**Kick-off: children's three-wheel electric scooter**

Toy retailers want a stand-on electric scooter for children from two years old, up to 18 kg, used on flat, dry floors and paving at up to 35 °C. An adult switches it on and charges it; the child only steers and presses to go. Plan for 60,000 a year at a works cost of 30 euros.

**Riding**
- Carries the 18 kg rider anywhere on the deck, and 1.5 times that without yielding. A grip takes a 100 N pull.
- With a charged battery on the level: at least 2.5 km/h with the heaviest child, never above 5 km/h.
- Stops within 1 m when the child lets go, with no brake control to learn.
- At least 30 minutes of riding per charge.
- The steering comes to a stop between 35 and 55 degrees each way.

**Size**
- Standing area at least 250 x 100 mm, no higher than 130 mm above the ground.
- Grips 550 to 750 mm above the ground.
- No more than 750 mm long and 430 mm wide, to lie in a car boot, and 4.5 kg, to be carried home by a parent.
- Nothing but the wheels touches a 12 mm door strip as it rolls over.

**Safety and interfaces**
- Where fingers reach moving parts, gaps are under 5 mm or over 12 mm.
- It charges from our stock 6 V wall charger, which has a 5.5 x 2.1 mm plug, and must not drive while plugged in.

**Our shop**
We are a toy moulder with a small steel-tube shop. We cut no threads and have no equipment for welding plastics. Assembly is by hand with power drivers.

## Design

**What a standing child does to it**

The rider is 180 N, so the proof load is 270 N, anywhere on the deck. At the rear corner nearly two thirds of it, about 175 N, lands on one rear wheel. A pull on a grip loads a long lever through the steering. Speed, stopping and the door strip settle the drive.

**One wheel steers, one drives**

Two wheels in front would need two pivots and a linkage. One front wheel needs a single pivot, so the pair goes at the back, 320 mm apart on a 510 mm wheelbase. That makes 675 x 385 mm overall. A wider track would use up the width limit, but it would also lengthen the rear axle's overhang.

Driving both rear wheels from a solid axle fails in turns. At 45 degrees of lock the turn's radius is about 510 mm, so the outer wheel must run (510 + 160)/(510 - 160) = 1.9 times as fast as the inner. A differential costs money that 30 euros does not hold. The motor therefore drives the left wheel only, and the right one runs free.

**A wheel between step height and door strip**

The wheels are 165 mm across. The deck's top is 22 mm above the rear axle and rises 2 degrees forward, so it stands 106 to 117 mm above the ground. A 200 mm wheel would lift its front to 135 mm, over the limit. A 140 mm wheel would leave only 2 mm under the gearbox, whose lowest screw boss now clears the ground by 14 mm.

**From 13,000 rpm to walking pace**

A stock 6 V motor of the 380 size idles at 13,000 rpm. To stay under 5 km/h it needs at least 81:1. Two stages would mean about 9:1 each. At module 1.5 a 90-tooth wheel on the axle leaves only about 11 mm under its housing, too little for the strip. Three stages fit: 10:47, 10:42 and 10:54, or 106.6:1.

- Idle speed is 13,000/106.6 x 0.518 m = 63 m/min, or 3.8 km/h.
- With the heaviest child I estimate 2.6 A against 13.5 A at stall, so 3.8 x (1 - 2.6/13.5) = 3.1 km/h.

The motor pinion is sintered steel, because it is small and fast. The gears after it are acetal, nylon and acetal, so no two meshing gears share a plastic. The output gear turns on the axle and holds a lobed boss of the wheel, 14 mm deep. Torque goes from gear to wheel, and the axle only carries weight. A round collar on this gear fills the housing's mouth to about 2 mm, which keeps fingers out.

**Letting go is the brake**

A relay on the control board feeds the motor while the thumb button is pressed. Released, it puts 0.47 ohm across the motor. The braking force is (0.0044 V s x 106.6/0.0825 m)²/0.91 ohm = 35 N per m/s. For 22 kg at 0.9 m/s that gives 22 x 0.9/35 = 0.6 m. The charging socket has a switch in it that opens the relay's coil circuit, so a plugged-in scooter cannot drive.

A lithium pack weighs less, but it needs protection electronics and does not suit the 6 V charger. A sealed lead-acid block of 4.5 Ah is cheap and weighs 750 g, which the mass limit allows. Thirty minutes at 2.6 A takes 1.3 Ah.

**A frame that is also the battery box**

A welded steel frame would still need a moulded box, switch panel and gearbox mount. Two mouldings in 30% glass-filled polypropylene do all of it: head tube, neck, box, spine and axle housing. They meet at the middle plane, so each mould opens sideways and the hollow is open toward the joint. With 270 N at the box's rear wall, 148 mm ahead of the rear axle, the spine sees 28 N m. Taken as a 38 mm tube with 3 mm walls (2,680 mm³), that is about 10 MPa.

Seven screws close the halves, and 22 pins limit how far they slide when the frame twists. Two mouldings this long do not shrink alike. The sockets near the head tube are therefore round, to line it up, and the others are slots pointing at it.

The deck is plain polypropylene, ribbed below and screwed on from underneath. It shuts the battery box. At 146 mm wide its front corners would lie 11 mm outside the wheels' triangle, and a child standing there could tip the scooter. It is therefore 124 mm at its widest and narrows toward the front.

**Steering with no thread to cut**

The fork is one 20 x 1.5 mm tube, bent over the wheel and flattened at its ends. A 25.4 mm steering tube is welded to its crown and turns in two acetal bushings. A welded peg runs in a slot of the lower bushing and stops the bar at 45 degrees, the middle of the permitted range.

The crown lies 13 mm below the ring that carries the lower bushing. With the crown 5 mm higher, the space over it would be 8 mm, where a finger can be caught. The fork still keeps at least 13 mm from the tyre.

We cut no threads, so there is no threaded headset. A bought bicycle seat-post clamp closes the slit top of the steering tube on the 22.2 x 1.2 mm stem and also keeps the fork in. The stem stands on the crown and cannot sink. A 100 N pull 319 mm above the tube's end gives 32 N m, or 81 MPa in the stem; S235 yields at 235.

The clamp's cover sits off-centre to take in the bolt. Over a round headset washer its mouth would leave a gap of 1 to 15 mm. The washer is therefore off-centre too and fills the mouth to about 1 mm, with a 4.8 mm notch for the cord. It is stamped and tumbled, so that the notch does not cut the cord.

**Axles with no nuts**

The axles are plain 10 mm rods with bought push-on caps. Each cap's dome lands on the rod's end, so hammering cannot jam the wheels. The rear rod sees 175 N x 92 mm/98 mm³ = 164 MPa. A bump adding half as much again would bend S235, so this one is C45. The front axle is held on both sides of its wheel. With 270 N at the deck's front end it sees 98 N x 54 mm/98 mm³ = 54 MPa, and S235 is enough.

**How the pieces are made**

At 60,000 a year every plastic piece earns its mould. That asks for even walls of 2 to 3 mm, draft and cored bosses. Tyres and grips are EVA foam, and the tyres are moulded over lugs on the hubs. Tubes are sawn, notched or bent from stock, welded and powder coated. Motor, battery, switches, clamp, caps, pins and screws are bought.

**Order of assembly**

1. Screw the motor and its cover to the gearbox plate, add pins and gears, and close the housing.
2. Screw the gearbox to the left frame half, through holes in the output gear.
3. Fit axle cover and charging socket to the right half, lay in the leads, join the halves and snap in the main switch.
4. Insert battery, board and foam pad; screw on the deck.
5. Push the fork with its wheel and lower bushing up into the head tube; add upper bushing, washer and clamp.
6. Insert the wired handlebar, tighten the clamp, lay the cord in the washer's notch, slide the clamp's cover down and join the cord.
7. Pass the rear axle through driven wheel and frame; add spacer, washer, free wheel and caps.

**Check against the brief**

- Rider and 1.5 times: to be tested. I estimate peaks of 53 MPa in the frame against about 75, and 24 MPa in the deck's ribs against 30. Both limits fall with heat, so the test belongs at 35 °C. The deck's front corners lie only just inside the wheels' triangle, so tipping there needs a test too.
- Grip pull: the stem holds at 81 MPa against 235; welds, clamp, steering stop, head tube and the grips' hold on the bar to be tested.
- Top speed: missed in tight left turns. Straight ahead it is met, 4.0 km/h idling at 6.4 V. At full left lock the scooter's middle runs 510/350 = 1.5 times as fast as the driven inner wheel, or 5.8 km/h idling, so a light child may pass 5 km/h there. Past 25 degrees to the left a steering switch must cut the motor's feed and let it coast, with the brake kept for letting go. There the turn's radius is 1,094 mm and the middle idles at 4.0 x 1,094/934 = 4.7 km/h, close enough to 5 that it must be measured. The switch's place at the head tube, the cam that works it and its leads to the board have to be worked out.
- Lowest speed: 3.1 km/h estimated straight ahead, to be tested. It falls as the battery tires. At full right lock the driven wheel is the outer one, and 3.1 x 510/670 = 2.4 km/h misses the 2.5. The steering stop must move to about 36 degrees; 3.1 x 702/862 = 2.5 km/h then leaves nothing to spare and must be measured.
- Stopping: 0.6 m estimated, to be tested.
- Riding time: at least 40 minutes estimated, to be tested.
- Steering stop: met, 45 degrees (35 to 55).
- Standing area: met, about 290 mm long (250) and at least 110 mm wide (100), 117 mm high at most (130).
- Grips: met, 648 mm (550 to 750).
- Length, width, mass: met, 675 mm (750), 385 mm (430) and 3.8 kg (4.5).
- Door strip: 14 mm of ground clearance with no rider, 2 mm more than the strip; to be tested with the heaviest child, as the tyres give a little.
- Finger gaps: met. The headset washer leaves about 1 mm in the clamp cover's mouth and 4.8 mm at the cord's notch. The space over the fork's crown is 13 mm, and the fork's gap to the tyre is at least that.
- Charger and lock-out: the plug fits, and the socket's switch stops driving. Whether the stock charger fills the battery through the board's diode is to be tested.
- 35 °C: to be tested. The resettable fuse holds 3 A at room temperature and less when hot, so frequent starts may trip it. A larger one would not protect the motor. What it holds at 35 °C has to be worked out against the 2.6 A.
- Cost: not costed; prices and assembly times have to be gathered before release.
- Our shop: met, no thread is cut and no plastic welded, as screws form their own threads or use bought ones.

One weakness lies outside the targets. At full lock I estimate that an inner wheel lifts at about 3.2 km/h under a standing 18 kg child. In a left turn the middle can reach 3.1 x 510/350 = 4.5 km/h, so the scooter can tip. With the motor cut past 25 degrees it reaches 3.1 x 1,094/934 = 3.6 km/h, and the wheel lifts there at 3.2 x √(1,094/510) = 4.7 km/h. A quick swing from there to full lock would still tip it, at 3.6 against 3.2. With the stop at 36 degrees the wheel lifts at 3.2 x √(702/510) = 3.8 km/h. That needs a test, and so does letting go in a left turn, where the brake's forward push adds to the outward one. Past 25 degrees to the left the scooter rolls to a halt unless the child steers back.

The model below has no steering switch yet, still stops at 45 degrees, and shows the board without relay, resistor, diode and fuse. Release waits for these and for the tipping tests, as a child can fall.

design.py (build123d, millimetres) builds the pieces and their assembly, and ends with product, the parts list, where each made piece names the folder of its shop programs. Its other words: bodies: what moves as one, the first standing still; joins: how the copies of a body hold; joints: a tree, each at 0 in the pose drawn; stops: copies that meet at the end of a range; couples: gears, screws, belts and cables; rolls: how it runs on the floor; cables: drawn only; order: each copy with the way it comes from, and how far; show: about six seconds of the product at work; along: threaded on before the wire is fixed; seat: steadied by a rider; carries: the load of its use; yearly: how many are made in a year; spec: the ratings, loads, sizes and flows of such a product. Part 1 of 2:

FILE: design.py
"""Children's three-wheel electric scooter: 6 V, one geared motor on the left rear wheel."""
import math

from build123d import *


# Layout
WHEEL_R, WHEELBASE, HALF_TRACK = 82.5, 510, 160
RAKE, TILT, LOCK = 12, 2, 45  # steering axis from upright, deck's rise toward the front, steering each way
WALL, THIN, DRAFT = 3, 2.5, 1
AXLE, AXLE_CHAMFER, RUNNING, END_PLAY = 10, 0.7, 0.25, 0.3
PILOT, CLEAR, WELL = 2.8, 3.9, 7.4  # holes for 3.5 tapping screws
SMALL_PILOT, SMALL_CLEAR, SMALL_WELL = 2.3, 3.2, 6.2  # holes for 2.9 tapping screws

# Wheels
TYRE_W, RIM_R, RIM_W, HUB_W, WEB_Z, SPOKE_TOP, SPOKES = 46, 56, 40, 48, 8, 18, 5
SPACER_D, SPACER_L = 19, 14
LOBE_RING, LOBE_R, COUPLER_END = 20, 6, 42  # drive coupling
CAP_D, CAP_DOME, CAP_H, CAP_T = 24, 17, 8, 0.4  # push-on cap for a 10 mm axle
AXLE_END = CAP_H - CAP_T - 0.1  # hammered home, the cap's dome lands on the rod and the wheel keeps its end play

# Steering; heights run along its axis from the front axle
LEG_D, LEG_WALL, LEG_R, CROWN, LEG_END, LEG_FLAT, LEG_VENT, LEG_HOLE = 20, 1.5, 54, 109, 22, 38, 42, 10.5  # the crown leaves a finger 13 above it and below
STEER_D, STEER_WALL, STEER_ENDS, SLIT_W, SLIT_L = 25.4, 1.4, (96, 259), 3, 24
SADDLE, SADDLE_W = CROWN - 1, LEG_D + 0.6  # follows the bent crown within 0.6
BAR_D, BAR_WALL, BAR_L, BAR_AT, STEM_ENDS = 22.2, 1.2, 290, 578, (CROWN + 9.3, 572)  # the stem stands on the crown
HEAD_D, HEAD_BORE, HEAD_ENDS = 42, 33, (142.5, 228.5)
COLLAR_R, FLANGE, SKIRT = 23.5, 7.5, 12  # steering bushing
SLEEVE_L, JOURNAL, SLEEVE_PLAY, SKIRT_PLAY = 20, STEER_D + 0.2, 0.1, 0.2  # its sleeve slips into the head tube and its skirt over it
SKIRT_RIBS, SKIRT_RIB_R, SKIRT_TIGHT = 4, 0.6, 0.2  # crush ribs in its skirt, which grip the head tube under a hand's push
POCKET_R, POCKET_DEEP, STOP_T, KEY_W, KEY_H = (15.2, 21.2), 5.5, 3.5, 4, 4  # its slot for the stop peg and its two keys
RING_D, RING_BORE, SEAT_T, WASHER_T = 44, 25.7, 3, 2  # fork seat and headset washer
PEG, PEG_X = (5, 8, 5), 18  # flat bar: radial, across, high
CLAMP_T, CLAMP_H, CLAMP_W, LUG_R, LUG_GAP, BOLT_X, BOLT_HOLE = 2.5, 20, 23, 8, 4, -18.5, 8.4  # bicycle seat-post clamp, as sold
COVER_R, COVER_H, COVER_X, COVER_LEAN, COVER_HOLE = 33.5, 37, -7, 11, (0, 18)
MOUTH_R, NOTCH_W, NOTCH_DEEP = COVER_R - 3.5, 4.8, 5  # the headset washer fills the cover's mouth, but for the cord's notch
COVER_RIBS, COVER_RIB_R, TIGHT = 6, 1, 0.06  # ribs that grip the stem, 0.2 tight over its coat
GRIP_FROM, GRIP_L, GRIP_D, GRIP_END_D, GRIP_END_L = 49, 96, 32, 37, 20
POD_Y, POD_W, POD_R, POD_DROP, POD_WALL, POD_SLIT = 30, 32, 14, 44, 2, 0.4  # button housing
BUTTON_DROP = 29
POD_SCREWS, POD_KEY = [(-8, -17.5), (8, -17.5)], 5  # screws, and the bar's hole for a peg against turning
SEAT_TOP = HEAD_ENDS[0] - FLANGE
WASHER_AT = HEAD_ENDS[1] + FLANGE + 0.2
CLAMP_AT = WASHER_AT + WASHER_T
COVER_AT = WASHER_AT - 1.2

# Frame: x to the rear and y up from the rear axle, z to the left
TOP, BOX_X, BOX_FLOOR, BOX_W, SHELF_W = 9, (-316, -148), -39, 45, 55
SPINE_R, SPINE_Y, SPINE_BLEND, TUBE_R, LEFT_END, RIGHT_END = 19, -10, 4.5, 34, 70, 95
COVER_LAP, COVER_CROWN, COVER_END = 8, 20, 24.5  # axle cover
NECK = [  # x, y, slant of the section, half depth, half width
    (-475, 169, 80, 34, 16), (-449, 161, 66, 31, 17), (-428, 139, 42, 26, 17),
    (-411, 107, 26, 21.5, 17), (-398, 74, 20, 19.5, 17), (-386, 42, 25, 19, 17),
    (-369, 15, 42, 19, 18), (-344, -6, 66, 21, 19), (-311, -15, 90, 23.5, 21)]  # its underside runs into the box's floor
GUSSETS, KEEL = [(-11, 46, 2, BOX_W - 1), (TOP - 2.5, 50, 6, SHELF_W - 1)], 50  # y, length at seam and tip, width
FRAME_SCREWS = [(-448, 148), *[NECK[k][:2] for k in (3, 5, 7)], (-135, SPINE_Y), (-60, SPINE_Y)]
SPIGOT, SCREW_SEAT = 2, 5
BOX_SCREW, BOX_WELL = (-170, -19), 9  # screw well in the battery box's right side
BOX_JOINT = 27  # where the well's long boss meets the left half's
SEAM_PIN_D, SEAM_PIN_L, SEAM_IN, SEAM_CORE = 6, 3, 4.7, 3.2  # pins that limit how far the halves slide as the frame twists
NECK_PINS = [Vector(x, y) + Vector(side * (deep - SEAM_IN), 0).rotate(Axis.Z, slant) for x, y, slant, deep, _ in NECK[1:-1] for side in (-1, 1)]
TOP_PINS, KEEL_PINS = [[Vector(x, y) for x in range(-138, -40, 30)] for y in (TOP - SEAM_IN, SPINE_Y - SPINE_R + SEAM_IN)]
SEAM_PINS = NECK_PINS + TOP_PINS + KEEL_PINS
SEAM_DATUM, SEAM_ROUND, SEAM_GIVE = Vector(FRAME_SCREWS[0]), 70, 0.002  # round sockets this near it line up the head tube; the others are slots, longer by that share of their distance
END_SCREWS = PolarLocations(22, 3, 30).locations  # hold the axle cover
MOUNT_SCREWS = PolarLocations(15, 3, 30).locations  # hold the gearbox; driven from outside, through the output gear
COVER_HOLES = PolarLocations(16, 6).locations
DECK_SCREWS, DECK_SCREW_Z = (-295, -170, -60), 50
ROCKER_AT = Pos(-423, 177) * Rot(0, 0, 128) * Rot(90, 0, 0)
RELIEF_AT, RELIEF_Z = NECK[2][:2], 15  # the cord's way into the neck
INLINE_AT, INLINE_D, INLINE_L = Location(Plane((-445, 152, -52), z_dir=(15, -8, 2))), 8, 17  # the cord's plug and socket, each that long
SOCKET_Y, SOCKET_Z, SOCKET_HOLE, SOCKET_FLATS = -3.5, 31, 12.2, 11  # M12 charging socket
SOCKET_AT = Pos(BOX_X[1], SOCKET_Y) * Rot(0, 90 + DRAFT, 0) * Pos(SOCKET_Z, 0)
DECK_TOP, DECK_ENDS = 22, (-369, -30.5)
DECK_PLAN = [(-325, 0, 55), (-302, 0, 62), (-10, 0, 58.5), (-302, 0, 62)]  # its front keeps inside the wheels' triangle
DECK_EDGE = [(DECK_ENDS[0], 17), (-313, -3), (-310, -26.5), (-240, -26.5), (-174, -10.5), (-132, 2), (-130, 16), (DECK_ENDS[1], 16)]
COLLAR = [(19, -371, 32, 23), (35, -380, 25, 21.5), (57, -391, 24.5, 21)]  # height, x, half depth, half width

# Battery and board
BATTERY, BATTERY_X, BATTERY_Y, BATTERY_TAB, BATTERY_PLAY = (101, 47, 70), -256.5, -11.9, 24, 0.7  # sealed lead-acid block, 6 V 4.5 Ah
DECK_RIBS = [BATTERY_X + x for x in (-42, -24, 24, 42, 60, 84)]
PAD, PAD_CORNER = (40, 56, 10), 3  # drawn free: the deck squeezes it by a quarter
BOARD, BOARD_X, BOARD_Y = (83, 44, 1.6), -181.8, -13.2  # stands across the box in two slots, and lifts out with the deck off
HEADER_Y, PLUG_H = 8, 15
HEADERS = {"power": (6, 3.96, 4, 1.7), "motor": (-12, 3.96, 2, 1.7), "button": (30, 2, 2, 0.75), "charger": (-34, 2.5, 3, 0.95)}  # JST VH, VH, PH, XH: x, pitch, poles, hole

# Strain relief bushing and cable tie, as sold
RELIEF_HOLE = 8  # panel hole, diameter
RELIEF_FLATS = 7.3  # panel hole, across its two flats
RELIEF_PANEL = 1.6  # thickest panel; the thinnest is 0.8
RELIEF_HEAD = 11  # head, largest width
RELIEF_HEAD_T = 4.8  # head stands out from the panel
RELIEF_LENGTH = 12  # length in all
RELIEF_CORD_W = 3.8  # cord width
RELIEF_CORD_H = 3.8  # cord height; equal to the width if round
TIE_BUNDLE = 3.6  # diameter of the cord that it is drawn round
TIE_W = 2.5  # strap width
TIE_T = 1  # strap thickness
TIE_HEAD_L = 5  # head length, along the strap
TIE_HEAD_W = 4.7  # width over all, across the head or its screw eye
TIE_HEAD_H = 3.6  # head height, outward from the bundle
TIE_HOLE = 0  # screw hole in the eye, 0 without one
TIE_EYE_T = 0  # thickness of the eye, 0 without one

# Gearbox: z from the back of its plate
STAGES = [(0.8, 10, 47, 0.3), (1, 10, 42, 0.4), (1.5, 10, 54, 0.4)]  # module, pinion, wheel, shift: 106.6 to 1
AIM_FAST, AIM_SLOW, BACKLASH = -14, 30, 0.2  # each pinion's direction to its wheel
CENTRES = [module * (pinion + wheel) / 2 for module, pinion, wheel, _ in STAGES]
SECOND = Vector(-CENTRES[2], 0).rotate(Axis.Z, AIM_SLOW)
FIRST = SECOND - Vector(CENTRES[1], 0).rotate(Axis.Z, AIM_FAST)
MOTOR = FIRST - Vector(CENTRES[0], 0).rotate(Axis.Z, AIM_FAST)
GEAR_Z, GEAR_W, GEAR_GAP = (4.5, 15, 24.5), (7, 8, 10), 0.5
OUTPUT_HUB = HALF_TRACK - COUPLER_END - LEFT_END - GEAR_Z[2], GEAR_Z[0] - GEAR_Z[2]  # its ends, at the wheel and at the plate
PINS, PIN_Z, PIN_L, PIN_PLAY = (4, 6), -0.2, 40, 0.1
PIN_GIVE = 0.35  # the housing's seat for the first pin is a slot, that much longer along the line of the pins
PINION_BORE = 2.28  # 0.02 tight on the motor's shaft and flush with its end; the pinion passes the plate's hole and clears the motor's screws
CASE = [(0, 0, 49), (-112, -9.5, 24), (-76, -18, 33.5), (SECOND.X, SECOND.Y, 41)]
ROOF, DRUM, DRUM_R, DRUM_MOUTH = 42, 63, 42, 31
CASE_SCREWS = [Vector(x, y) + Vector(r + 2, 0).rotate(Axis.Z, a)
               for (x, y, r), a in ((CASE[0], 50), (CASE[0], -20), (CASE[1], 170), (CASE[3], -70))]
MOTOR_SCREWS = [Vector(side * 8, 0).rotate(Axis.Z, AIM_FAST + 90) for side in (-1, 1)]  # 380 motor's face
CAN_R, CAN_L, CAN_SCREWS = 16.8, 48, [Vector(21.5, 0).rotate(Axis.Z, a) for a in (160, -90)]
CAN_VENTS, CAN_SLOTS = PolarLocations(10.5, 6).locations, PolarLocations(CAN_R, 4, AIM_FAST - 45, 90, endpoint=True).locations

# Places
FRONT = Pos(0, 0, WHEEL_R) * Rot(0, RAKE, 0)
BODY = Pos(WHEELBASE, 0, WHEEL_R) * Rot(0, TILT, 0)
LEFT, RIGHT, OVER = Rot(90, 0, 0), Rot(-90, 0, 0), Rot(180, 0, 0)
FRAME = BODY * LEFT
HEAD = FRAME.inverse() * FRONT
GEARBOX = FRAME * Pos(0, 0, LEFT_END)
POD = FRONT * Location(Plane((0, POD_Y, BAR_AT), x_dir=(0, 1, 0), z_dir=(1, 0, 0)))
SOCKET = FRAME * SOCKET_AT
BOARD_PLACE = FRAME * Pos(BOARD_X + BOARD[2] / 2, BOARD_Y) * Rot(0, -90, 0)
INLINE = FRAME * INLINE_AT
MOTOR_PLACE = GEARBOX * Pos(MOTOR) * Rot(0, 0, AIM_FAST + 90)
FRONT_CAP = LEG_R + LEG_WALL
REAR_CAP = HALF_TRACK + HUB_W / 2 + END_PLAY
CUT = Mode.SUBTRACT
UP = (Align.CENTER, Align.CENTER, Align.MIN)


def lean(height, draft=DRAFT):
    return abs(height) * math.tan(math.radians(draft))


def post(r, z0, z1, draft=0.7):
    """A round post, radius r at z0, that narrows toward z1."""
    plane = Plane((0, 0, z0), x_dir=(1, 0, 0), z_dir=(0, 0, z1 - z0))
    if not draft:
        return Solid.make_cylinder(r, abs(z1 - z0), plane)
    return Solid.make_cone(r, r - lean(z1 - z0, draft), abs(z1 - z0), plane)


def pilot(d, z0, z1):
    """A cored hole, d across at mid depth, open at z0."""
    return post((d + lean(z1 - z0, 0.6)) / 2, z0, z1, 0.6)


def bearing(d, z0, waist, z1):
    """A cored bore whose two pins meet at its waist, d across."""
    return turned((0, z0), (d / 2 + lean(waist - z0, 0.6), z0), (d / 2, waist), (d / 2 + lean(z1 - waist, 0.6), z1), (0, z1))


def block(x0, x1, y0, y1, z0, z1, draft=DRAFT):
    """A block of that outline at z0 that narrows toward z1."""
    with BuildPart() as part:
        with BuildSketch(Plane(((x0 + x1) / 2, (y0 + y1) / 2, z0), x_dir=(1, 0, 0), z_dir=(0, 0, z1 - z0))):
            Rectangle(x1 - x0, y1 - y0)
        extrude(amount=abs(z1 - z0), taper=draft)
    return part.part


def hull(circles, inset, z0, z1, draft=DRAFT):
    """The outline round circles (x, y, r), listed anticlockwise, set in by inset; it narrows from z0 toward z1."""
    with BuildPart() as part:
        with BuildSketch(Plane.XY.offset(z0)):
            with BuildLine():
                pairs = list(zip(circles, circles[1:] + circles[:1]))
                normals = [math.degrees(math.atan2(b[1] - a[1], b[0] - a[0]) - math.acos((a[2] - b[2]) / math.dist(a[:2], b[:2]))) for a, b in pairs]
                arcs = [CenterArc((x, y), r - inset, normals[k - 1], (normals[k] - normals[k - 1]) % 360) for k, (x, y, r) in enumerate(circles)]
                for k, arc in enumerate(arcs):
                    Line(arcs[k - 1] @ 1, arc @ 0)
            make_face()
        extrude(amount=z1 - z0, taper=draft)
    return part.part


def oblong(r, give, z0, z1, draft=0.7):
    """A post that is drawn out along x by give."""
    return hull([(-give / 2, 0, r), (give / 2, 0, r)], 0, z0, z1, draft) if give else post(r, z0, z1, draft)


def turned(*points, rounds=()):
    """Points (r, z) revolved about z; rounds: (number of the point, radius)."""
    with BuildPart() as part:
        with BuildSketch(Plane.XZ) as section:
            Polygon(*points, align=None)
            for k, radius in rounds:
                fillet(section.vertices().sort_by_distance(points[k])[0], radius)
        revolve(axis=Axis.Z)
    return part.part


def tube(d, wall, z0, z1):
    return turned((d / 2 - wall, z0), (d / 2, z0), (d / 2, z1), (d / 2 - wall, z1))


# ---------------------------------------------------------------- frame

def neck(inset):
    """The swan neck from head tube to battery box, on the left of the seam."""
    sections = []
    for x, y, slant, deep, wide in NECK:
        a, high = deep - inset, (wide - inset + 2) * 4 / 3
        plane = Plane(Pos(x, y, -2) * Rot(0, 0, slant) * LEFT)
        arch = Edge.make_bezier(*[plane.from_local_coords(p) for p in ((-a, 0), (0.5 - a, high), (a - 0.5, high), (a, 0))])
        sections.append(Wire([arch, Edge.make_line(arch @ 1, arch @ 0)]))
    return Solid.make_loft(sections)


def spine(inset, x0, x1):
    r = SPINE_R - inset
    with BuildPart() as part:
        with BuildSketch(Plane.YZ.offset(x0)):
            with BuildLine():
                arc = CenterArc((SPINE_Y, 0), r, 90, 90)
                Polyline(arc @ 1, (TOP - inset, 0), (TOP - inset - lean(r), r), arc @ 0)
            make_face()
        extrude(amount=x1 - x0)
    return part.part


def rocker_block(long, wide, top, deep):
    """A block in the neck's back, square to the rocker switch and drafted from the seam."""
    return ROCKER_AT * RIGHT * block(-long / 2, long / 2, -top, deep, 0, wide / 2)


def head_bore():
    """Each end is a seat with the taper of a bushing's sleeve."""
    (low, high), r, seat = HEAD_ENDS, HEAD_BORE / 2, SLEEVE_L - FLANGE
    mouth, throat = r + lean(1, 0.6), r - lean(seat, 0.6)
    return HEAD * turned((0, low - 1), (mouth, low - 1), (throat, low + seat), (throat, high - seat), (mouth, high + 1), (0, high + 1))


def key_notches():
    """For the bushings' keys, at the head tube's side and under their skirts."""
    wide, deep = KEY_W / 2 + 0.15, KEY_H + 0.25
    return [HEAD * LEFT * block(-wide, wide, z - deep, z + deep, HEAD_D / 2 + 1, HEAD_BORE / 2 - 1) for z in HEAD_ENDS]


def socket_slot():
    """Open to the top, so that the mould's slide forms it; it holds the socket by its flats, and a tongue of the deck shuts it."""
    high = TOP - SOCKET_Y + 1
    wide = SOCKET_FLATS / 2 + 0.1 + lean(high)
    riser = LEFT * block(-wide, wide, -WALL - 1.5, 1.2, -high, SOCKET_HOLE)
    return SOCKET_AT * (riser & (post(SOCKET_HOLE / 2, -6, 3, 0) + block(-7, 7, 0, high, -6, 3, 0)))


def rocker_cut_out():
    return rocker_block(19.4, 13.2, 1, 4)  # for a 21 x 15 rocker switch


def seam_cores():
    return [Pos(p) * pilot(SEAM_CORE, -SEAM_PIN_L, 15.5 if p in TOP_PINS else 6.5) for p in SEAM_PINS]


def seam_post(at, r, z0, z1, draft=0.7):
    """A hole or boss of the right half: round by the head tube, elsewhere drawn out toward it, since no two halves shrink alike."""
    away = Vector(at) - SEAM_DATUM
    if away.length < SEAM_ROUND:
        return Pos(at) * post(r, z0, z1, draft)
    return Pos(at) * Rot(0, 0, math.degrees(math.atan2(away.Y, away.X))) * oblong(r, SEAM_GIVE * away.length, z0, z1, draft)


def frame_room(end, bosses):
    """The hollow of a half, less what stands in it."""
    side, (x0, x1), floor = BOX_W - WALL, BOX_X, BOX_FLOOR + WALL
    with BuildPart() as room:
        add(neck(WALL))
        add(block(x0 + WALL, x1 - WALL, floor, TOP + WALL, 0, side))
        add(spine(WALL, x1 - 2 * WALL, -TUBE_R / 2))
        add(post(TUBE_R - WALL, 0, end - WALL, DRAFT))
        for x, y, slant, deep, wide in (NECK[4], NECK[6]):  # ribs across the neck
            with Locations(Pos(x, y) * Rot(0, 0, slant)):
                add(block(-deep, deep, -1.1, 1.1, wide, 6), mode=CUT)
        with Locations(*[(BATTERY_X + x, 0) for x in (-30, 30)]):  # ribs beside the battery
            add(block(-1, 1, floor - 1, -5, side, BATTERY[2] / 2 + BATTERY_PLAY), mode=CUT)
        with Locations(*[(BATTERY_X + way * (BATTERY[0] / 2 + BATTERY_PLAY + 1.2), 0) for way in (-1, 1)]):  # its end stops
            add(block(-1.2, 1.2, floor - 1, -5, side, 28), mode=CUT)
        with Locations(*[(BOARD_X + way * (BOARD[2] / 2 + 1.05), 0) for way in (-1, 1)]):  # the board's slot
            add(block(-1, 1, floor - 1, TOP - 4, side, side - 3.5), mode=CUT)
        add(post(8.3, end - WALL, end - 18), mode=CUT)  # axle bearing
        with PolarLocations(0, 3, 90):
            add(block(7, TUBE_R, -1.1, 1.1, end - WALL, end - 14), mode=CUT)
        add(bosses, mode=CUT)
    return room.part

def frame_half(end, bosses):
    """A half of the frame as it lies on the left."""
    x0, x1 = BOX_X
    with BuildPart() as half:
        add(neck(0))
        add(HEAD * post(HEAD_D / 2, *HEAD_ENDS, 0))
        add(block(x0, x1, BOX_FLOOR, TOP + 2, 0, BOX_W))
        add(block(x0 + 0.1, -TUBE_R + 6, TOP - 4, TOP + 2, 0, SHELF_W))
        with Locations(Pos(x1 - 0.6, SPINE_Y) * Rot(0, 90, 0)):  # blend from the box's rear wall into the spine
            r, far = SPINE_R - 0.3, SPINE_BLEND + 0.5
            add(turned((0, -1), (r + far, -1), (r + far, 0), (r, 0), (r, far), (0, far), rounds=[(3, SPINE_BLEND)]))
        add(block(x0 - 1, -TUBE_R + 8, TOP, TOP + 5, -1, SHELF_W + 1, 0), mode=CUT)  # the deck's flat seat
        add(spine(0, x1 - WALL, -TUBE_R / 2))
        add(post(TUBE_R, 0, end, DRAFT))
        add(rocker_block(28, 20, 0, 14))
        for y, root, tip, wide in GUSSETS:
            with BuildSketch():
                with Locations((x0 + 2, y)):
                    Rectangle(root, 4.2, align=(Align.MAX, Align.CENTER))
            with BuildSketch(Plane.XY.offset(wide)):
                with Locations((x0 + 2, y)):
                    Rectangle(tip, 3, align=(Align.MAX, Align.CENTER))
            loft(ruled=True)
        with BuildSketch():  # keel from the box's floor to the spine
            Polygon((x1 - 2, BOX_FLOOR + 0.2), (x1 + 2, BOX_FLOOR + 0.2), (x1 + KEEL, SPINE_Y - SPINE_R + 1), (x1 + KEEL, SPINE_Y - 10), (x1 - 2, SPINE_Y - 10), align=None)
        extrude(amount=4, taper=DRAFT)
        add(frame_room(end, bosses), mode=CUT)
        add([head_bore(), *key_notches(), rocker_block(23.5, 15.5, -2, 16), rocker_cut_out()], mode=CUT)
        split(bisect_by=Plane.XY)
        add(bearing(AXLE + RUNNING, end - 18, end - 1.5, end), mode=CUT)
        with Locations(*[Pos(x, TOP, DECK_SCREW_Z) * LEFT for x in DECK_SCREWS]):
            Cylinder(CLEAR / 2, 10, mode=CUT)
    return half.part


def make_left_frame():
    bosses = [Pos(p) * post(4.1, 20, -3) for p in FRAME_SCREWS] + [at * post(4.1, LEFT_END, LEFT_END - 17) for at in MOUNT_SCREWS]
    bosses += [Pos(BOX_SCREW) * post(4.2, BOX_W, BOX_JOINT)] + [Pos(p) * post(SEAM_IN, 20, -3) for p in SEAM_PINS]
    with BuildPart() as half:
        add(frame_half(LEFT_END, bosses))
        with Locations(*FRAME_SCREWS):
            add(post(3.9, 0, -SPIGOT))
            add(pilot(PILOT, -SPIGOT, 14.5), mode=CUT)
        with Locations(*SEAM_PINS):
            add(post(SEAM_PIN_D / 2, 0, -SEAM_PIN_L))
        add(seam_cores(), mode=CUT)
        with Locations(BOX_SCREW):
            add(pilot(PILOT, BOX_JOINT, BOX_W - WALL), mode=CUT)
        with Locations(*MOUNT_SCREWS):
            add(pilot(PILOT, LEFT_END, LEFT_END - 14.5), mode=CUT)
        with Locations(MOTOR):  # way for the motor's leads
            add(post(4, SPINE_R - 6, SPINE_R + 1, 0), mode=CUT)
    return half.part

def make_right_frame():
    bosses = [seam_post(p, 6.2, 20, -3) for p in FRAME_SCREWS] + [Pos(RELIEF_AT) * post(8, 18, RELIEF_Z - 1.5)]
    bosses += [seam_post(p, SEAM_IN, 20, -3) for p in SEAM_PINS]
    with BuildPart() as half:
        add(frame_half(RIGHT_END, bosses))
        for p in FRAME_SCREWS:
            add([seam_post(p, 4.05, 0, SPIGOT), seam_post(p, CLEAR / 2, 0, SCREW_SEAT, 0), seam_post(p, WELL / 2 + 0.2, 25, SCREW_SEAT)], mode=CUT)
        add([seam_post(p, SEAM_PIN_D / 2 + 0.1, 0, SEAM_PIN_L + 0.5) for p in SEAM_PINS], mode=CUT)
        add(seam_cores(), mode=CUT)
        with Locations(RELIEF_AT):
            add([post(6.6, 20, RELIEF_Z, 3), post(RELIEF_HOLE / 2, 10, 20, 0) & block(-5, 5, -RELIEF_FLATS / 2, RELIEF_FLATS / 2, 10, 20, 0)], mode=CUT)
        with Locations(*END_SCREWS):
            add(post(CLEAR / 2, RIGHT_END - WALL, RIGHT_END, 0), mode=CUT)
        with Locations(BOX_SCREW):
            add(post(BOX_WELL / 2 + 2.1, BOX_W - 1, -BOX_JOINT, 0.6))
            add(post(BOX_WELL / 2, BOX_W, WALL - BOX_JOINT, 0.6), mode=CUT)
        add(seam_post(BOX_SCREW, CLEAR / 2, -BOX_JOINT, WALL - BOX_JOINT, 0), mode=CUT)
        mirror(about=Plane.XY, mode=Mode.REPLACE)
        add(socket_slot(), mode=CUT)
    return half.part


def make_axle_cover():
    r, rim, crown = TUBE_R - lean(RIGHT_END - COVER_LAP) + 0.2, -COVER_LAP, COVER_CROWN
    with BuildPart() as cover:
        add(turned((0, rim), (r + THIN, rim), (r + THIN - 0.5, crown), (0, crown), rounds=[(2, 14)]))
        add(turned((0, rim), (r, rim), (r - 0.45, crown - THIN), (0, crown - THIN), rounds=[(2, 14 - THIN)]), mode=CUT)
        add([post(8.4, crown, COVER_END), post(8.4, crown, 0)])
        add(bearing(AXLE + RUNNING, 0, crown - 1.5, COVER_END), mode=CUT)
        with Locations(*END_SCREWS):
            add(post(3.9, crown - 1.5, 0))
            add(pilot(PILOT, 0, crown - 4), mode=CUT)
        with Locations(*COVER_HOLES):
            add(post(2.2, 10, crown, 0), mode=CUT)
    return cover.part


def collar(inset):
    """The deck's nose, which rises round the back of the neck."""
    return Solid.make_loft([Wire.make_ellipse(a - inset, b - inset, Plane((x, 0, z))).rotate(Axis((x, 0, 0), (0, 0, 1)), 180) for z, x, a, b in COLLAR])


def deck_side_view(edge):
    """All that lies above that lower edge, between the deck's drafted ends."""
    high = COLLAR[-1][0]
    with BuildPart() as part:
        with BuildSketch(Plane.XZ) as view:
            Polygon(*edge, (edge[-1][0] - lean(high - edge[-1][1]), high), (edge[0][0] + lean(high - edge[0][1]), high), align=None)
            for corner, radius in ((1, 14), (6, 8)):
                fillet(view.vertices().sort_by_distance(DECK_EDGE[corner])[0], radius)
        extrude(amount=100, both=True)
    return part.part


def make_deck():
    under, low = DECK_TOP - WALL, DECK_EDGE[3][1] - 1
    with BuildPart() as deck:
        add(hull(DECK_PLAN, -lean(DECK_TOP - low), low, DECK_TOP))
        fillet(deck.faces().sort_by(Axis.Z)[-1].edges(), 3)
        add(collar(0))
        add([hull(DECK_PLAN, THIN - lean(DECK_TOP - low), low, under), collar(THIN)], mode=CUT)
        add(deck_side_view(DECK_EDGE), mode=Mode.INTERSECT)
        rail = BOX_W - WALL / 2
        with Locations((0, -rail), (0, rail)):  # ribs that stand on the frame
            add(block(BOX_X[0], -38, -1.1, 1.1, under, TOP))
        add(block(BOX_X[1] - 1, -38, -1.1, 1.1, under, TOP))
        with Locations(*[(x, 0) for x in (BOX_X[0] + 2, BOX_X[1] - 1, -127, -105, -83, -60)]):
            add(block(-1.1, 1.1, 1 - SHELF_W, SHELF_W - 1, under, TOP))
        with Locations((BOX_X[1] - 1.7, SOCKET_Z)):  # tongue over the charging socket
            add(block(-1.1, 1.1, -SOCKET_FLATS / 2, SOCKET_FLATS / 2, under, SOCKET_Y + SOCKET_HOLE / 2))
        with Locations(*[(x, side * rail) for x in DECK_RIBS[:4] for side in (-1, 1)]):  # gussets where the ribs over the battery land
            add(block(-1.1, 1.1, -6, 6, under, TOP))
        with Locations((BOARD_X, 4 - rail), (BOARD_X, rail - 4)):  # ribs that keep the board down
            add(block(-1.1, 1.1, -4, 4, under, TOP))
        with BuildPart():  # ribs over the battery, from skirt to skirt
            with Locations(*[(x, 0) for x in DECK_RIBS]):
                add(block(-1.1, 1.1, -80, 80, under, under - 6))
            add(hull(DECK_PLAN, 1, low, under), mode=Mode.INTERSECT)
        with Locations(*[(x, side * DECK_SCREW_Z) for x in DECK_SCREWS for side in (-1, 1)]):
            add([post(4.2, under, TOP), block(-15, 15, -1.1, 1.1, under, TOP)])
            add(pilot(PILOT, TOP, under + 0.8), mode=CUT)
    return deck.part


# ---------------------------------------------------------------- drive

def teeth(count, module, shift, aim, inset=0):
    """Involute teeth of 20 degrees, one of them pointing at aim."""
    pitch, angle = count * module / 2, math.radians(20)
    root, tip = pitch + (shift - 1.25) * module - inset, pitch + (shift + 0.9) * module - inset

    def half(r):
        roll = math.acos(min(pitch * math.cos(angle) / r, 1))
        thick = (math.pi / 2 + 2 * shift * math.tan(angle) - BACKLASH / 2) / count - inset / min(r, pitch * math.cos(angle))
        return math.degrees(thick + math.tan(angle) - angle - math.tan(roll) + roll)

    radii = [root + (tip - root) * k / 4 for k in range(5)]
    edges = []
    for k in range(count):
        rise, fall = ([Vector(r, 0).rotate(Axis.Z, aim + 360 * k / count + side * half(r)) for r in radii] for side in (-1, 1))
        edges += [Edge.make_spline(rise), Edge.make_line(rise[-1], fall[-1]), Edge.make_spline(fall[::-1]),
                  Edge.make_line(fall[0], rise[0].rotate(Axis.Z, 360 / count))]
    return Wire(edges)


def toothed(stage, is_wheel, z0, z1):
    """A stage's pinion or wheel, turned to mesh; teeth over 8 wide are drafted from z0 to z1."""
    module, pinion, wheel, shift = STAGES[stage]
    aim = AIM_SLOW if stage == 2 else AIM_FAST
    form = (wheel, module, -shift, aim + 180 + 180 / wheel) if is_wheel else (pinion, module, shift, aim)
    if abs(z1 - z0) <= 8:
        return Solid.extrude(Face(Pos(0, 0, z0) * teeth(*form)), (0, 0, z1 - z0))
    inset = lean(z1 - z0, 0.6) / 2
    return Solid.make_loft([Pos(0, 0, z0) * teeth(*form, -inset), Pos(0, 0, z1) * teeth(*form, inset)], ruled=True)


def gear_wheel(stage, hub_r):
    """A toothed rim, cored from below, with its web on top."""
    module, _, count, shift = STAGES[stage]
    wide = GEAR_W[stage]
    with BuildPart() as wheel:
        add(toothed(stage, True, wide, 0))
        add(post(module * (count / 2 - shift - 1.25) - THIN, 0, wide - THIN, DRAFT), mode=CUT)
        add(post(hub_r, wide, 0))
    return wheel.part


def pinion_top(stage):
    """Where the pinion that drives this stage ends, in the gearbox."""
    return GEAR_Z[stage] + GEAR_W[stage] + GEAR_GAP


def make_motor_pinion():
    with BuildPart() as pinion:
        add(toothed(0, False, 0, GEAR_W[0] + 2 * GEAR_GAP))
        Hole(PINION_BORE / 2)
    return pinion.part


def compound_gear(stage):
    top = pinion_top(stage + 1) - GEAR_Z[stage]
    with BuildPart() as gear:
        add([gear_wheel(stage, PINS[stage] / 2 + THIN), toothed(stage + 1, False, GEAR_W[stage], top)])
        Hole((PINS[stage] + PIN_PLAY) / 2)
    return gear.part


def make_first_gear():
    return compound_gear(0)


def make_second_gear():
    return compound_gear(1)


def lobes(grow, z0, z1):
    """The coupling's outline, grown by that much at z0 and narrowing toward z1."""
    with BuildPart() as part:
        add(post(LOBE_RING + grow, z0, z1))
        with PolarLocations(LOBE_RING, SPOKES, 180 / SPOKES):
            add(post(LOBE_R + grow, z0, z1))
    return part.part


def make_output_gear():
    wide, mouth = GEAR_W[2], DRUM - 1 - GEAR_Z[2]
    with BuildPart() as gear:
        add(gear_wheel(2, 8.4))
        add(post(DRUM_MOUTH - 1.7, wide, mouth))  # round collar that keeps fingers and grit out of the housing
        add(post(DRUM_MOUTH - 4, mouth, wide), mode=CUT)
        add(lobes(THIN + 0.3, wide, mouth))
        add(lobes(0.05, mouth, wide), mode=CUT)
        add([post(8.4, wide, OUTPUT_HUB[0]), post(8.3, 0, OUTPUT_HUB[1])])
        Hole((AXLE + RUNNING) / 2)
        with Locations(*MOUNT_SCREWS):  # way for the screws that hold the gearbox
            add(post(WELL / 2, wide + 1, 0, 0), mode=CUT)
    return gear.part


def pin_seat(d, mouth, floor, give=0):
    return oblong(d / 2 + lean(floor - mouth, 0.6), give, mouth, floor, 0.6)


def make_gearbox_plate():
    with BuildPart() as plate:
        add(hull(CASE, 0, WALL, 0))
        add(hull(CASE, THIN + 0.2, WALL, WALL + 2))  # lip that locates the housing
        add(hull(CASE, THIN + 1.7, WALL + 2, WALL), mode=CUT)
        with Locations(*CASE_SCREWS):
            add(post(4.6, WALL, 0, DRAFT))
            add(post(4.5, WALL + 3, WALL, DRAFT), mode=CUT)
            Hole(CLEAR / 2)
        add(post(8.3, WALL, GEAR_Z[0] - END_PLAY))
        with Locations((0, 0, GEAR_Z[0] - END_PLAY)):
            CounterSinkHole((AXLE + RUNNING) / 2, AXLE / 2 + 1.2)  # leads the axle in
        with Locations(*MOUNT_SCREWS):
            Hole(CLEAR / 2)
        for centre, pin, z in zip((FIRST, SECOND), PINS, GEAR_Z):
            with Locations(centre):
                add([post(pin / 2 + 2.2, WALL, z - 0.2), post(pin / 2 + 2.2, 0, PIN_Z - THIN)])
                add(pin_seat(pin, z, PIN_Z), mode=CUT)
        with Locations(MOTOR):
            Hole(10.1 / 2)  # centres the 380 motor's boss
            with Locations(*MOTOR_SCREWS):
                Hole(2.8 / 2)
            with Locations(*CAN_SCREWS):
                Hole(SMALL_CLEAR / 2)
    return plate.part


def make_gearbox_housing():
    with BuildPart() as housing:
        add(hull(CASE, 0, WALL, ROOF))
        fillet(housing.faces().sort_by(Axis.Z)[-1].edges(), 4)
        add(turned((0, ROOF - 8), (DRUM_R, ROOF - 8), (DRUM_R - lean(DRUM - ROOF + 8), DRUM), (0, DRUM), rounds=[(2, 4)]))
        with Locations(*CASE_SCREWS):
            add(post(4.2, WALL, WALL + 16, DRAFT))
        add(hull(CASE, THIN, WALL, ROOF - WALL), mode=CUT)
        add([post(DRUM_R - THIN, ROOF - 8, DRUM - THIN, DRAFT), post(DRUM_MOUTH, ROOF, DRUM, 0)], mode=CUT)
        with Locations(*CASE_SCREWS):
            add(pilot(PILOT, WALL, WALL + 14), mode=CUT)
        for stage, (centre, pin, give) in enumerate(zip((FIRST, SECOND), PINS, (PIN_GIVE, 0))):
            with Locations(centre):
                add(post(pin / 2 + 2.3, ROOF - 1, pinion_top(stage + 1) + 0.3))
                add(Rot(0, 0, AIM_FAST) * pin_seat(pin, pinion_top(stage + 1), PIN_Z + PIN_L + 0.6, give), mode=CUT)
    return housing.part


def can_slots():
    """Air slots over the motor's cooling window."""
    return [at * block(-3, 1, -2, 2, 0, -14) for at in CAN_SLOTS]


def make_motor_cover():
    with BuildPart() as cover:
        add(turned((0, 0), (CAN_R, 0), (CAN_R - lean(CAN_L, 0.7), -CAN_L), (0, -CAN_L), rounds=[(2, 3)]))
        for at in CAN_SCREWS:
            with Locations(Rot(0, 0, math.degrees(math.atan2(at.Y, at.X)))):
                add([block(CAN_R - 2, at.length, -1, 1, 0, -12), Pos(at.length, 0) * post(3.1, 0, -13)])
        add([post(CAN_R - 2, 0, 2 - CAN_L, 0.7), post(5, 0, -CAN_L, 0), *can_slots()], mode=CUT)
        with Locations(*CAN_SCREWS):
            add(pilot(SMALL_PILOT, 0, -11), mode=CUT)
        with Locations(*CAN_VENTS):
            Hole(2)
    return cover.part


# ---------------------------------------------------------------- wheels

def wheel_rim():
    """The hub's outside, with the lugs that key the tyre."""
    with BuildPart() as rim:
        add([post(RIM_R, 0, way * RIM_W / 2, DRAFT) for way in (-1, 1)])
        with PolarLocations(RIM_R, 2 * SPOKES):
            Box(8, 16, THIN)
    return rim.part


def wheel_hub(inner_end, ribs_from):
    """Five raised spokes face +z; the back is cored and ribbed."""
    r, face = RIM_R - 2.8, WEB_Z + WALL
    with BuildPart() as hub:
        add(wheel_rim())
        add([post(r, -RIM_W / 2, WEB_Z), post(r, RIM_W / 2, face, 2)], mode=CUT)
        with PolarLocations(0, SPOKES):
            add(block(7, r + 1, -5, 5, face, SPOKE_TOP, 3))
            add(block(10.5, r - 1, -2.5, 2.5, WEB_Z, SPOKE_TOP - THIN, 3), mode=CUT)
        with PolarLocations(0, SPOKES, 180 / SPOKES):
            add(block(ribs_from, r + 1, -1.1, 1.1, WEB_Z, -4))
        add([post(10.5, face, HUB_W / 2, DRAFT), post(8.6, WEB_Z, -inner_end)])
        add(post(7.6, HUB_W / 2, face, DRAFT), mode=CUT)
        Hole((AXLE + RUNNING) / 2)  # reamed straight, so that it bears along its whole length
    return hub.part


def make_free_hub():
    return wheel_hub(HUB_W / 2, 7)


def make_drive_hub():
    root = SPOKE_TOP - 2
    with BuildPart() as coupler:
        add(lobes(0.3, root, -COUPLER_END))
        add(lobes(-2.2, -COUPLER_END, root), mode=CUT)
        with BuildPart(mode=CUT):  # beyond the web it only bridges the spokes' hollows
            add(post(RIM_R, WEB_Z + 1, root, 0))
            with PolarLocations(0, SPOKES):
                add(block(0, RIM_R, -3, 3, WEB_Z, root, 0), mode=CUT)
    with BuildPart() as hub:
        add([wheel_hub(COUPLER_END, LOBE_RING + LOBE_R - 1.5), coupler.part])
    return hub.part


def make_tyre():
    side = [(RIM_R - 1, RIM_W / 2), (RIM_R + 5, TYRE_W / 2), (WHEEL_R - 1.5, TYRE_W / 2 - 1), (WHEEL_R, 2)]
    with BuildPart() as tyre:
        add(turned(*side, *[(r, -z) for r, z in reversed(side)], rounds=[(1, 6), (2, 11), (5, 11), (6, 6)]))
        add(wheel_rim(), mode=CUT)
    return tyre.part


def axle(half):
    with BuildPart() as rod:
        Cylinder(AXLE / 2, 2 * half)
        chamfer(rod.edges().filter_by(GeomType.CIRCLE), AXLE_CHAMFER)
    return rod.part


def make_front_axle():
    return axle(FRONT_CAP + AXLE_END)


def make_rear_axle():
    return axle(REAR_CAP + AXLE_END)


def make_spacer():
    with BuildPart() as spacer:
        add(post(SPACER_D / 2, 0, SPACER_L))
        add(bearing(AXLE + 0.4, 0, SPACER_L / 2, SPACER_L), mode=CUT)
    return spacer.part


# ---------------------------------------------------------------- steering

def make_fork_legs():
    flat_top = LEG_FLAT - LEG_END
    round_from, flat_w = flat_top + 1.2 * LEG_D, math.pi * (LEG_D - LEG_WALL) / 2 + LEG_WALL
    with BuildPart() as legs:
        with BuildLine(Plane.YZ):
            arch = CenterArc((0, CROWN - LEG_R), LEG_R, 0, 180)
            Line(arch @ 0, (LEG_R, round_from))
            Line(arch @ 1, (-LEG_R, round_from))
        with BuildSketch(Plane((0, LEG_R, round_from))):
            Circle(LEG_D / 2)
            Circle(LEG_D / 2 - LEG_WALL, mode=CUT)
        sweep()
        with BuildPart(mode=Mode.PRIVATE) as end:  # pressed shut for the axle
            for inset, mode in ((0, Mode.ADD), (2 * LEG_WALL - 0.1, CUT)):
                with BuildSketch(Plane.XY.offset(flat_top)):
                    SlotOverall(flat_w - inset, 2 * LEG_WALL - inset)
                with BuildSketch(Plane.XY.offset(round_from)):
                    SlotOverall(LEG_D - inset + 0.2, LEG_D - inset + 0.1)
                loft(ruled=True, mode=mode)
            with BuildSketch(Plane.XY.offset(-LEG_END)):
                SlotOverall(flat_w, 2 * LEG_WALL)
            extrude(amount=LEG_FLAT)
            with Locations(LEFT):
                Hole(LEG_HOLE / 2)
        with Locations((0, -LEG_R), (0, LEG_R)):
            add(end.part)
        with Locations(Pos(0, LEG_D / 2 - LEG_R, LEG_VENT) * LEFT):  # vent for welding and coating
            Cylinder(1.5, 4 * LEG_WALL, mode=CUT)
    return legs.part


def make_steering_tube():
    low, high = STEER_ENDS
    with BuildPart() as steerer:
        add(tube(STEER_D, STEER_WALL, low, high))
        with BuildSketch(Plane.XZ):  # saddle for the legs' crown
            SlotArc(Edge.make_line((0, low), (0, SADDLE)), SADDLE_W)
        extrude(amount=STEER_D, both=True, mode=CUT)
        with BuildSketch(Plane.YZ):  # slit for the clamp
            SlotArc(Edge.make_line((0, high - SLIT_L + SLIT_W / 2), (0, high)), SLIT_W)
        extrude(amount=-STEER_D, mode=CUT)
    return steerer.part


def make_fork_seat():
    return tube(RING_D, (RING_D - RING_BORE) / 2, 0, SEAT_T)

def make_headset_washer():
    """Off-centre like the clamp cover, whose mouth it shuts to fingers."""
    with BuildPart() as washer:
        with BuildSketch():
            with Locations((COVER_X, 0)):
                Circle(MOUTH_R)
            Circle(RING_BORE / 2, mode=CUT)
            with Locations((COVER_X, MOUTH_R)):
                Rectangle(NOTCH_W, 2 * NOTCH_DEEP, mode=CUT)
        extrude(amount=WASHER_T)
    return washer.part


def make_stop_peg():
    with BuildPart() as peg:
        Box(*PEG, align=UP)
    return peg.part


def make_bushing():
    bore, sleeve, skirt = JOURNAL / 2, (HEAD_BORE - SLEEVE_PLAY) / 2, (HEAD_D + SKIRT_PLAY) / 2
    stop, land = PEG[1] / 2 + lean(PEG[2]) + STOP_T / 2, FLANGE + 3
    with BuildPart() as bushing:
        add(turned((bore + lean(FLANGE), 0), (COLLAR_R - lean(SKIRT), 0), (COLLAR_R, -SKIRT), (skirt + 0.6, -SKIRT),
                   (skirt + lean(SKIRT - FLANGE - 1), 1 - SKIRT), (skirt, -FLANGE),
                   (sleeve, -FLANGE), (sleeve - lean(SLEEVE_L - FLANGE - 2, 0.6), 2 - SLEEVE_L), (sleeve - 0.8, -SLEEVE_L),
                   (bore + lean(SLEEVE_L - land, 0.6), -SLEEVE_L), (bore, -land), (bore, -FLANGE), rounds=[(1, 1)]))
        with PolarLocations((HEAD_D - SKIRT_TIGHT) / 2 + SKIRT_RIB_R, SKIRT_RIBS, 180 / SKIRT_RIBS):  # pointed, to lead the head tube in
            add(turned((0, -FLANGE), (SKIRT_RIB_R, -FLANGE), (SKIRT_RIB_R, 1.5 - SKIRT), (0, 0.5 - SKIRT)))
        with PolarLocations(0, 2, 90):  # keys
            add(block(sleeve - 1, skirt + 1, -KEY_W / 2, KEY_W / 2, -FLANGE, -FLANGE - KEY_H))
        with BuildSketch():  # the peg's slot between two stops, and pockets that core out the rest
            Circle(POCKET_R[1])
            Circle(POCKET_R[0], mode=CUT)
            with Locations(*[Rot(0, 0, side * LOCK) * Pos(PEG_X, side * stop) for side in (-1, 1)]):
                Rectangle(12, STOP_T, mode=CUT)
            with PolarLocations(PEG_X, 3, 120, 180):
                Rectangle(12, 1.6, mode=CUT)
        extrude(amount=-POCKET_DEEP, taper=DRAFT, mode=CUT)
    return bushing.part

def make_clamp_cover():
    top = COVER_R - lean(COVER_H, COVER_LEAN)
    with BuildPart() as cover:
        with Locations((COVER_X, 0)):
            add(turned((0, 0), (COVER_R, 0), (top, COVER_H), (0, COVER_H), rounds=[(2, 4)]))
            add(turned((0, 0), (COVER_R - 2, 0), (top - 1.65, COVER_H - 2), (0, COVER_H - 2), rounds=[(2, 2)]), mode=CUT)
        add(post(BAR_D / 2 + 2.1, COVER_H - 1, STEER_ENDS[1] - COVER_AT))  # slides on the stem and stands on the steering tube
        add(bearing(BAR_D + 0.4, STEER_ENDS[1] - COVER_AT, COVER_H - 1, COVER_H), mode=CUT)
        with PolarLocations((BAR_D - TIGHT) / 2 + COVER_RIB_R, COVER_RIBS):
            add(post(COVER_RIB_R, COVER_H - 1, STEER_ENDS[1] - COVER_AT + 2, 0))
        with Locations(COVER_HOLE):
            Hole(2.5)
    return cover.part


def make_stem():
    with BuildPart() as stem:
        add(tube(BAR_D, BAR_WALL, *STEM_ENDS))
        with Locations(Pos(0, 0, BAR_AT) * LEFT):
            Hole(BAR_D / 2, 2 * BAR_D)
    return stem.part


def make_crossbar():
    with BuildPart() as bar:
        add(tube(BAR_D, BAR_WALL, -BAR_L / 2, BAR_L / 2))
        with Locations(Pos(0, 0, -POD_Y) * Rot(0, -90, 0)):
            Cylinder(POD_KEY / 2, BAR_D, align=UP, mode=CUT)
    return bar.part


def make_grip():
    """The bore is drawn as moulded: it stretches 7% over the bar."""
    bore, r, end, swell = BAR_D / 2 - 0.7, GRIP_D / 2, GRIP_END_D / 2, GRIP_L - GRIP_END_L
    return turned((bore, 0), (r - 2.5, 0), (r - 0.3, 7), (r + 0.3, swell - 2), (end - 0.2, swell + 2), (end, GRIP_L - 8), (end - 0.2, GRIP_L), (bore, GRIP_L),
                  rounds=[(2, 10), (3, 3), (4, 3), (6, 5)])


def pod_shape(inset):
    """Half of the button housing's outside: round over the bar, square below."""
    r = POD_R - inset
    with BuildPart() as shape:
        with BuildSketch():
            with Locations((0, -POD_DROP / 2 + POD_R)):
                RectangleRounded(POD_W - 2 * inset, POD_DROP + 2 * POD_R - 2 * inset, 5 - inset)
        extrude(amount=r, taper=DRAFT)
        with BuildSketch(Plane.YZ):
            Circle(r)
            Rectangle(POD_DROP, 2 * r, align=(Align.MAX, Align.CENTER))
        extrude(amount=POD_W, both=True, mode=Mode.INTERSECT)
        if not inset:
            fillet(shape.edges().filter_by(lambda e: e.center().Z > POD_R / 2 and (abs(e.center().X) > 1 or e.center().Y < -1)), 2)
    return shape.part


def pod_openings():
    return [Rot(0, 90, 0) * post(BAR_D / 2, -POD_W / 2, POD_W / 2, 0), LEFT * post(3, POD_DROP - 4, POD_DROP, 0)]


def pod_half(boss_r):
    with BuildPart() as half:
        add(pod_shape(0))
        for x in (-8, 0, 8):  # ribs over the top
            with BuildLine(Plane.YZ.offset(x)):
                arc = CenterArc((0, 0), POD_R - 1.2, 0, 90)
                Line(arc @ 1, (-12, POD_R - 1.2))
            with BuildSketch(Plane((x, POD_R - 1.2, 0))):
                Circle(2)
            sweep()
        add(pod_shape(POD_WALL), mode=CUT)
        for x, y in POD_SCREWS:
            add([Pos(x, y) * post(boss_r, POD_R - 1.5, 0), block(*sorted((x, math.copysign(POD_W / 2 - 1, x))), y - 0.8, y + 0.8, POD_R - 1.5, 0)])
        add(pod_openings(), mode=CUT)
        split(bisect_by=Plane.XY.offset(POD_SLIT / 2))
    return half.part


def make_button_housing():
    with BuildPart() as half:
        add(pod_half(3.1))
        with Locations(*POD_SCREWS):
            add(pilot(SMALL_PILOT, 0, POD_R - POD_WALL), mode=CUT)
        with Locations((0, -BUTTON_DROP)):
            Hole(12.2 / 2)  # for an M12 push button
    return half.part


def make_button_back():
    with BuildPart() as half:
        add([pod_half(4.7), post(POD_KEY / 2 - 0.2, POD_R - 1, BAR_D / 2 - 3)])
        with Locations(*POD_SCREWS):
            add([post(SMALL_CLEAR / 2, 0, 3, 0), post(SMALL_WELL / 2, POD_R + 1, 2.5)], mode=CUT)
    return half.part


# ---------------------------------------------------------------- electrics

def make_board():
    with BuildPart() as board:
        Box(*BOARD, align=UP)
        for x, pitch, poles, hole in HEADERS.values():
            with Locations(*[(x + pole * pitch, HEADER_Y) for pole in range(poles)]):
                Hole(hole / 2)
    return board.part


def make_battery_pad():
    with BuildPart() as pad:
        with BuildSketch():
            RectangleRounded(*PAD[:2], PAD_CORNER)
        extrude(amount=PAD[2])
    return pad.part


# ---------------------------------------------------------------- bought parts

def make_battery():
    with BuildPart() as battery:
        Box(*BATTERY)
        fillet(battery.edges().filter_by(Axis.X), 1)
        with Locations(*[(BATTERY[0] / 2 + 3, 15, side * BATTERY_TAB) for side in (-1, 1)]):
            Box(6, 0.8, 4.8)
    return battery.part


def make_motor():
    with BuildPart() as motor:
        add(turned((0, -40.3), (5, -40.3), (5, -37.8), (13.35, -37.8), (13.35, -32.3), (13.85, -32.3), (13.85, 0), (5, 0), (5, 2), (1.17, 2), (1.17, -3), (0, -3), rounds=[(6, 0.9)]))
        with GridLocations(18.3, 0, 2, 1):
            add(block(-0.2, 0.2, -1.4, 1.4, -37.8, -42.8, 0))
        with GridLocations(16, 0, 2, 1):
            add(post(1.25, 0, -3, 0), mode=CUT)
        with Locations((0, 13.85, -8), (0, -13.85, -8)):  # cooling windows
            Box(9.7, 4, 8, mode=CUT)
    return motor.part


def make_rocker_body():
    with BuildPart() as body:
        Box(21, 15, 2, align=UP)
        fillet(body.edges().filter_by(Axis.Z), 1)
        add(block(-9.45, 9.45, -6.35, 6.35, 0, -12.5, 0))
        with BuildSketch(Plane.XZ):  # snap wedges
            Polygon((9.4, -2.05), (10.3, -2.05), (9.4, -8), align=None)
            mirror(about=Plane.YZ)
        extrude(amount=2.9, both=True)
        add([block(-8.45, 8.45, -5.65, 5.65, -4.6, 2, 0), Pos(0, 0, 1) * LEFT * post(0.65, -6.1, 6.1, 0)], mode=CUT)
        with Locations((0, 0), (7, 0)):
            add(block(-0.4, 0.4, -2.4, 2.4, -12.5, -20, 0))
    return body.part


def make_rocker():
    with BuildPart() as rocker:
        with BuildSketch(Plane.XZ):
            Circle(8.3)
            Polygon((0, 1.3), (8.3, 2.8), (8.3, -2), (-8.3, -2), (-8.3, 2.8), align=None, mode=Mode.INTERSECT)
        extrude(amount=5.5, both=True)
        add(LEFT * post(0.6, -6.05, 6.05, 0))
    return rocker.part


def make_button_body():
    with BuildPart() as body:
        add(turned((0, -18), (5, -18), (5, -12), (6, -12), (6, 0), (9, 0), (9, 1), (7.5, 2.5), (5.1, 2.5), (5.1, -2), (0, -2)))
        with GridLocations(5, 0, 2, 1):
            add(block(-0.25, 0.25, -1.1, 1.1, -18, -23, 0))
    return body.part


def make_socket():
    with BuildPart() as socket:
        add(turned((0, -14), (6, -14), (6, 0), (6.9, 0), (6.9, 2), (3.15, 2), (3.15, -8), (1, -8), (1, 1), (0, 1)))
        with GridLocations(SOCKET_FLATS + 2, 0, 2, 1):
            add(block(-1, 1, -6, 6, 0, -14, 0), mode=CUT)
        with GridLocations(0, 4, 1, 3):
            add(block(-1.1, 1.1, -0.2, 0.2, -14, -18.5, 0))
    return socket.part


def hexagon(flats, high, bore=0):
    with BuildPart() as nut:
        with BuildSketch():
            RegularPolygon(flats / 2, 6, major_radius=False)
        extrude(amount=high)
        add(turned((bore / 2, 0), (flats / 2, 0), (flats * 0.6, 0.8), (flats * 0.6, high - 0.8), (flats / 2, high), (bore / 2, high)), mode=Mode.INTERSECT)
    return nut.part


def make_clamp():
    """A steel band with two solid lugs, which the bolt cannot fold."""
    with BuildPart() as clamp:
        with BuildSketch(Plane.XZ):
            with Locations((BOLT_X, 0)):
                Circle(LUG_R)
                Rectangle(-BOLT_X, 2 * LUG_R, align=(Align.MIN, Align.CENTER))
        extrude(amount=CLAMP_W / 2, both=True)
        Cylinder(STEER_D / 2 + CLAMP_T, CLAMP_H)
        Hole(STEER_D / 2)
        with Locations(Pos(BOLT_X, 0) * LEFT):
            Box(2 * CLAMP_H, CLAMP_H, LUG_GAP, mode=CUT)
            Hole(BOLT_HOLE / 2)
    return clamp.part


def make_cord_socket():
    r = INLINE_D / 2
    return turned((0, 6), (2.3, 6), (2.3, 0), (r, 0), (r, 10), (2.4, INLINE_L), (0, INLINE_L))


def make_cord_plug():
    r = INLINE_D / 2
    return turned((0, -INLINE_L), (2.4, -INLINE_L), (r, -10), (r, 0), (2.3, 0), (2.3, 6), (0, 6))


def make_clamp_bolt():
    with BuildPart() as bolt:
        add([hexagon(13, 5.3), turned((0, 0), (0, -35), (3.4, -35), (4, -34.4), (4, 0))])
    return bolt.part


def make_lock_nut():
    with BuildPart() as nut:
        add([hexagon(13, 6.8, 8), turned((4, 6.8), (6.1, 6.8), (5.2, 9.2), (4, 9.2))])
    return nut.part


def pan_screw(d, length, head, high, point=0.8):
    with BuildPart() as screw:
        add(turned((0, -length), (d * (0.5 - point / 2), -length), (d / 2, point * d - length), (d / 2, 0), (head / 2, 0), (head / 2, high), (0, high), rounds=[(5, high / 2)]))
        with Locations(Pos(0, 0, high), Pos(0, 0, high) * Rot(0, 0, 90)):
            Box(head * 0.55, d / 5, high, mode=CUT)
    return screw.part
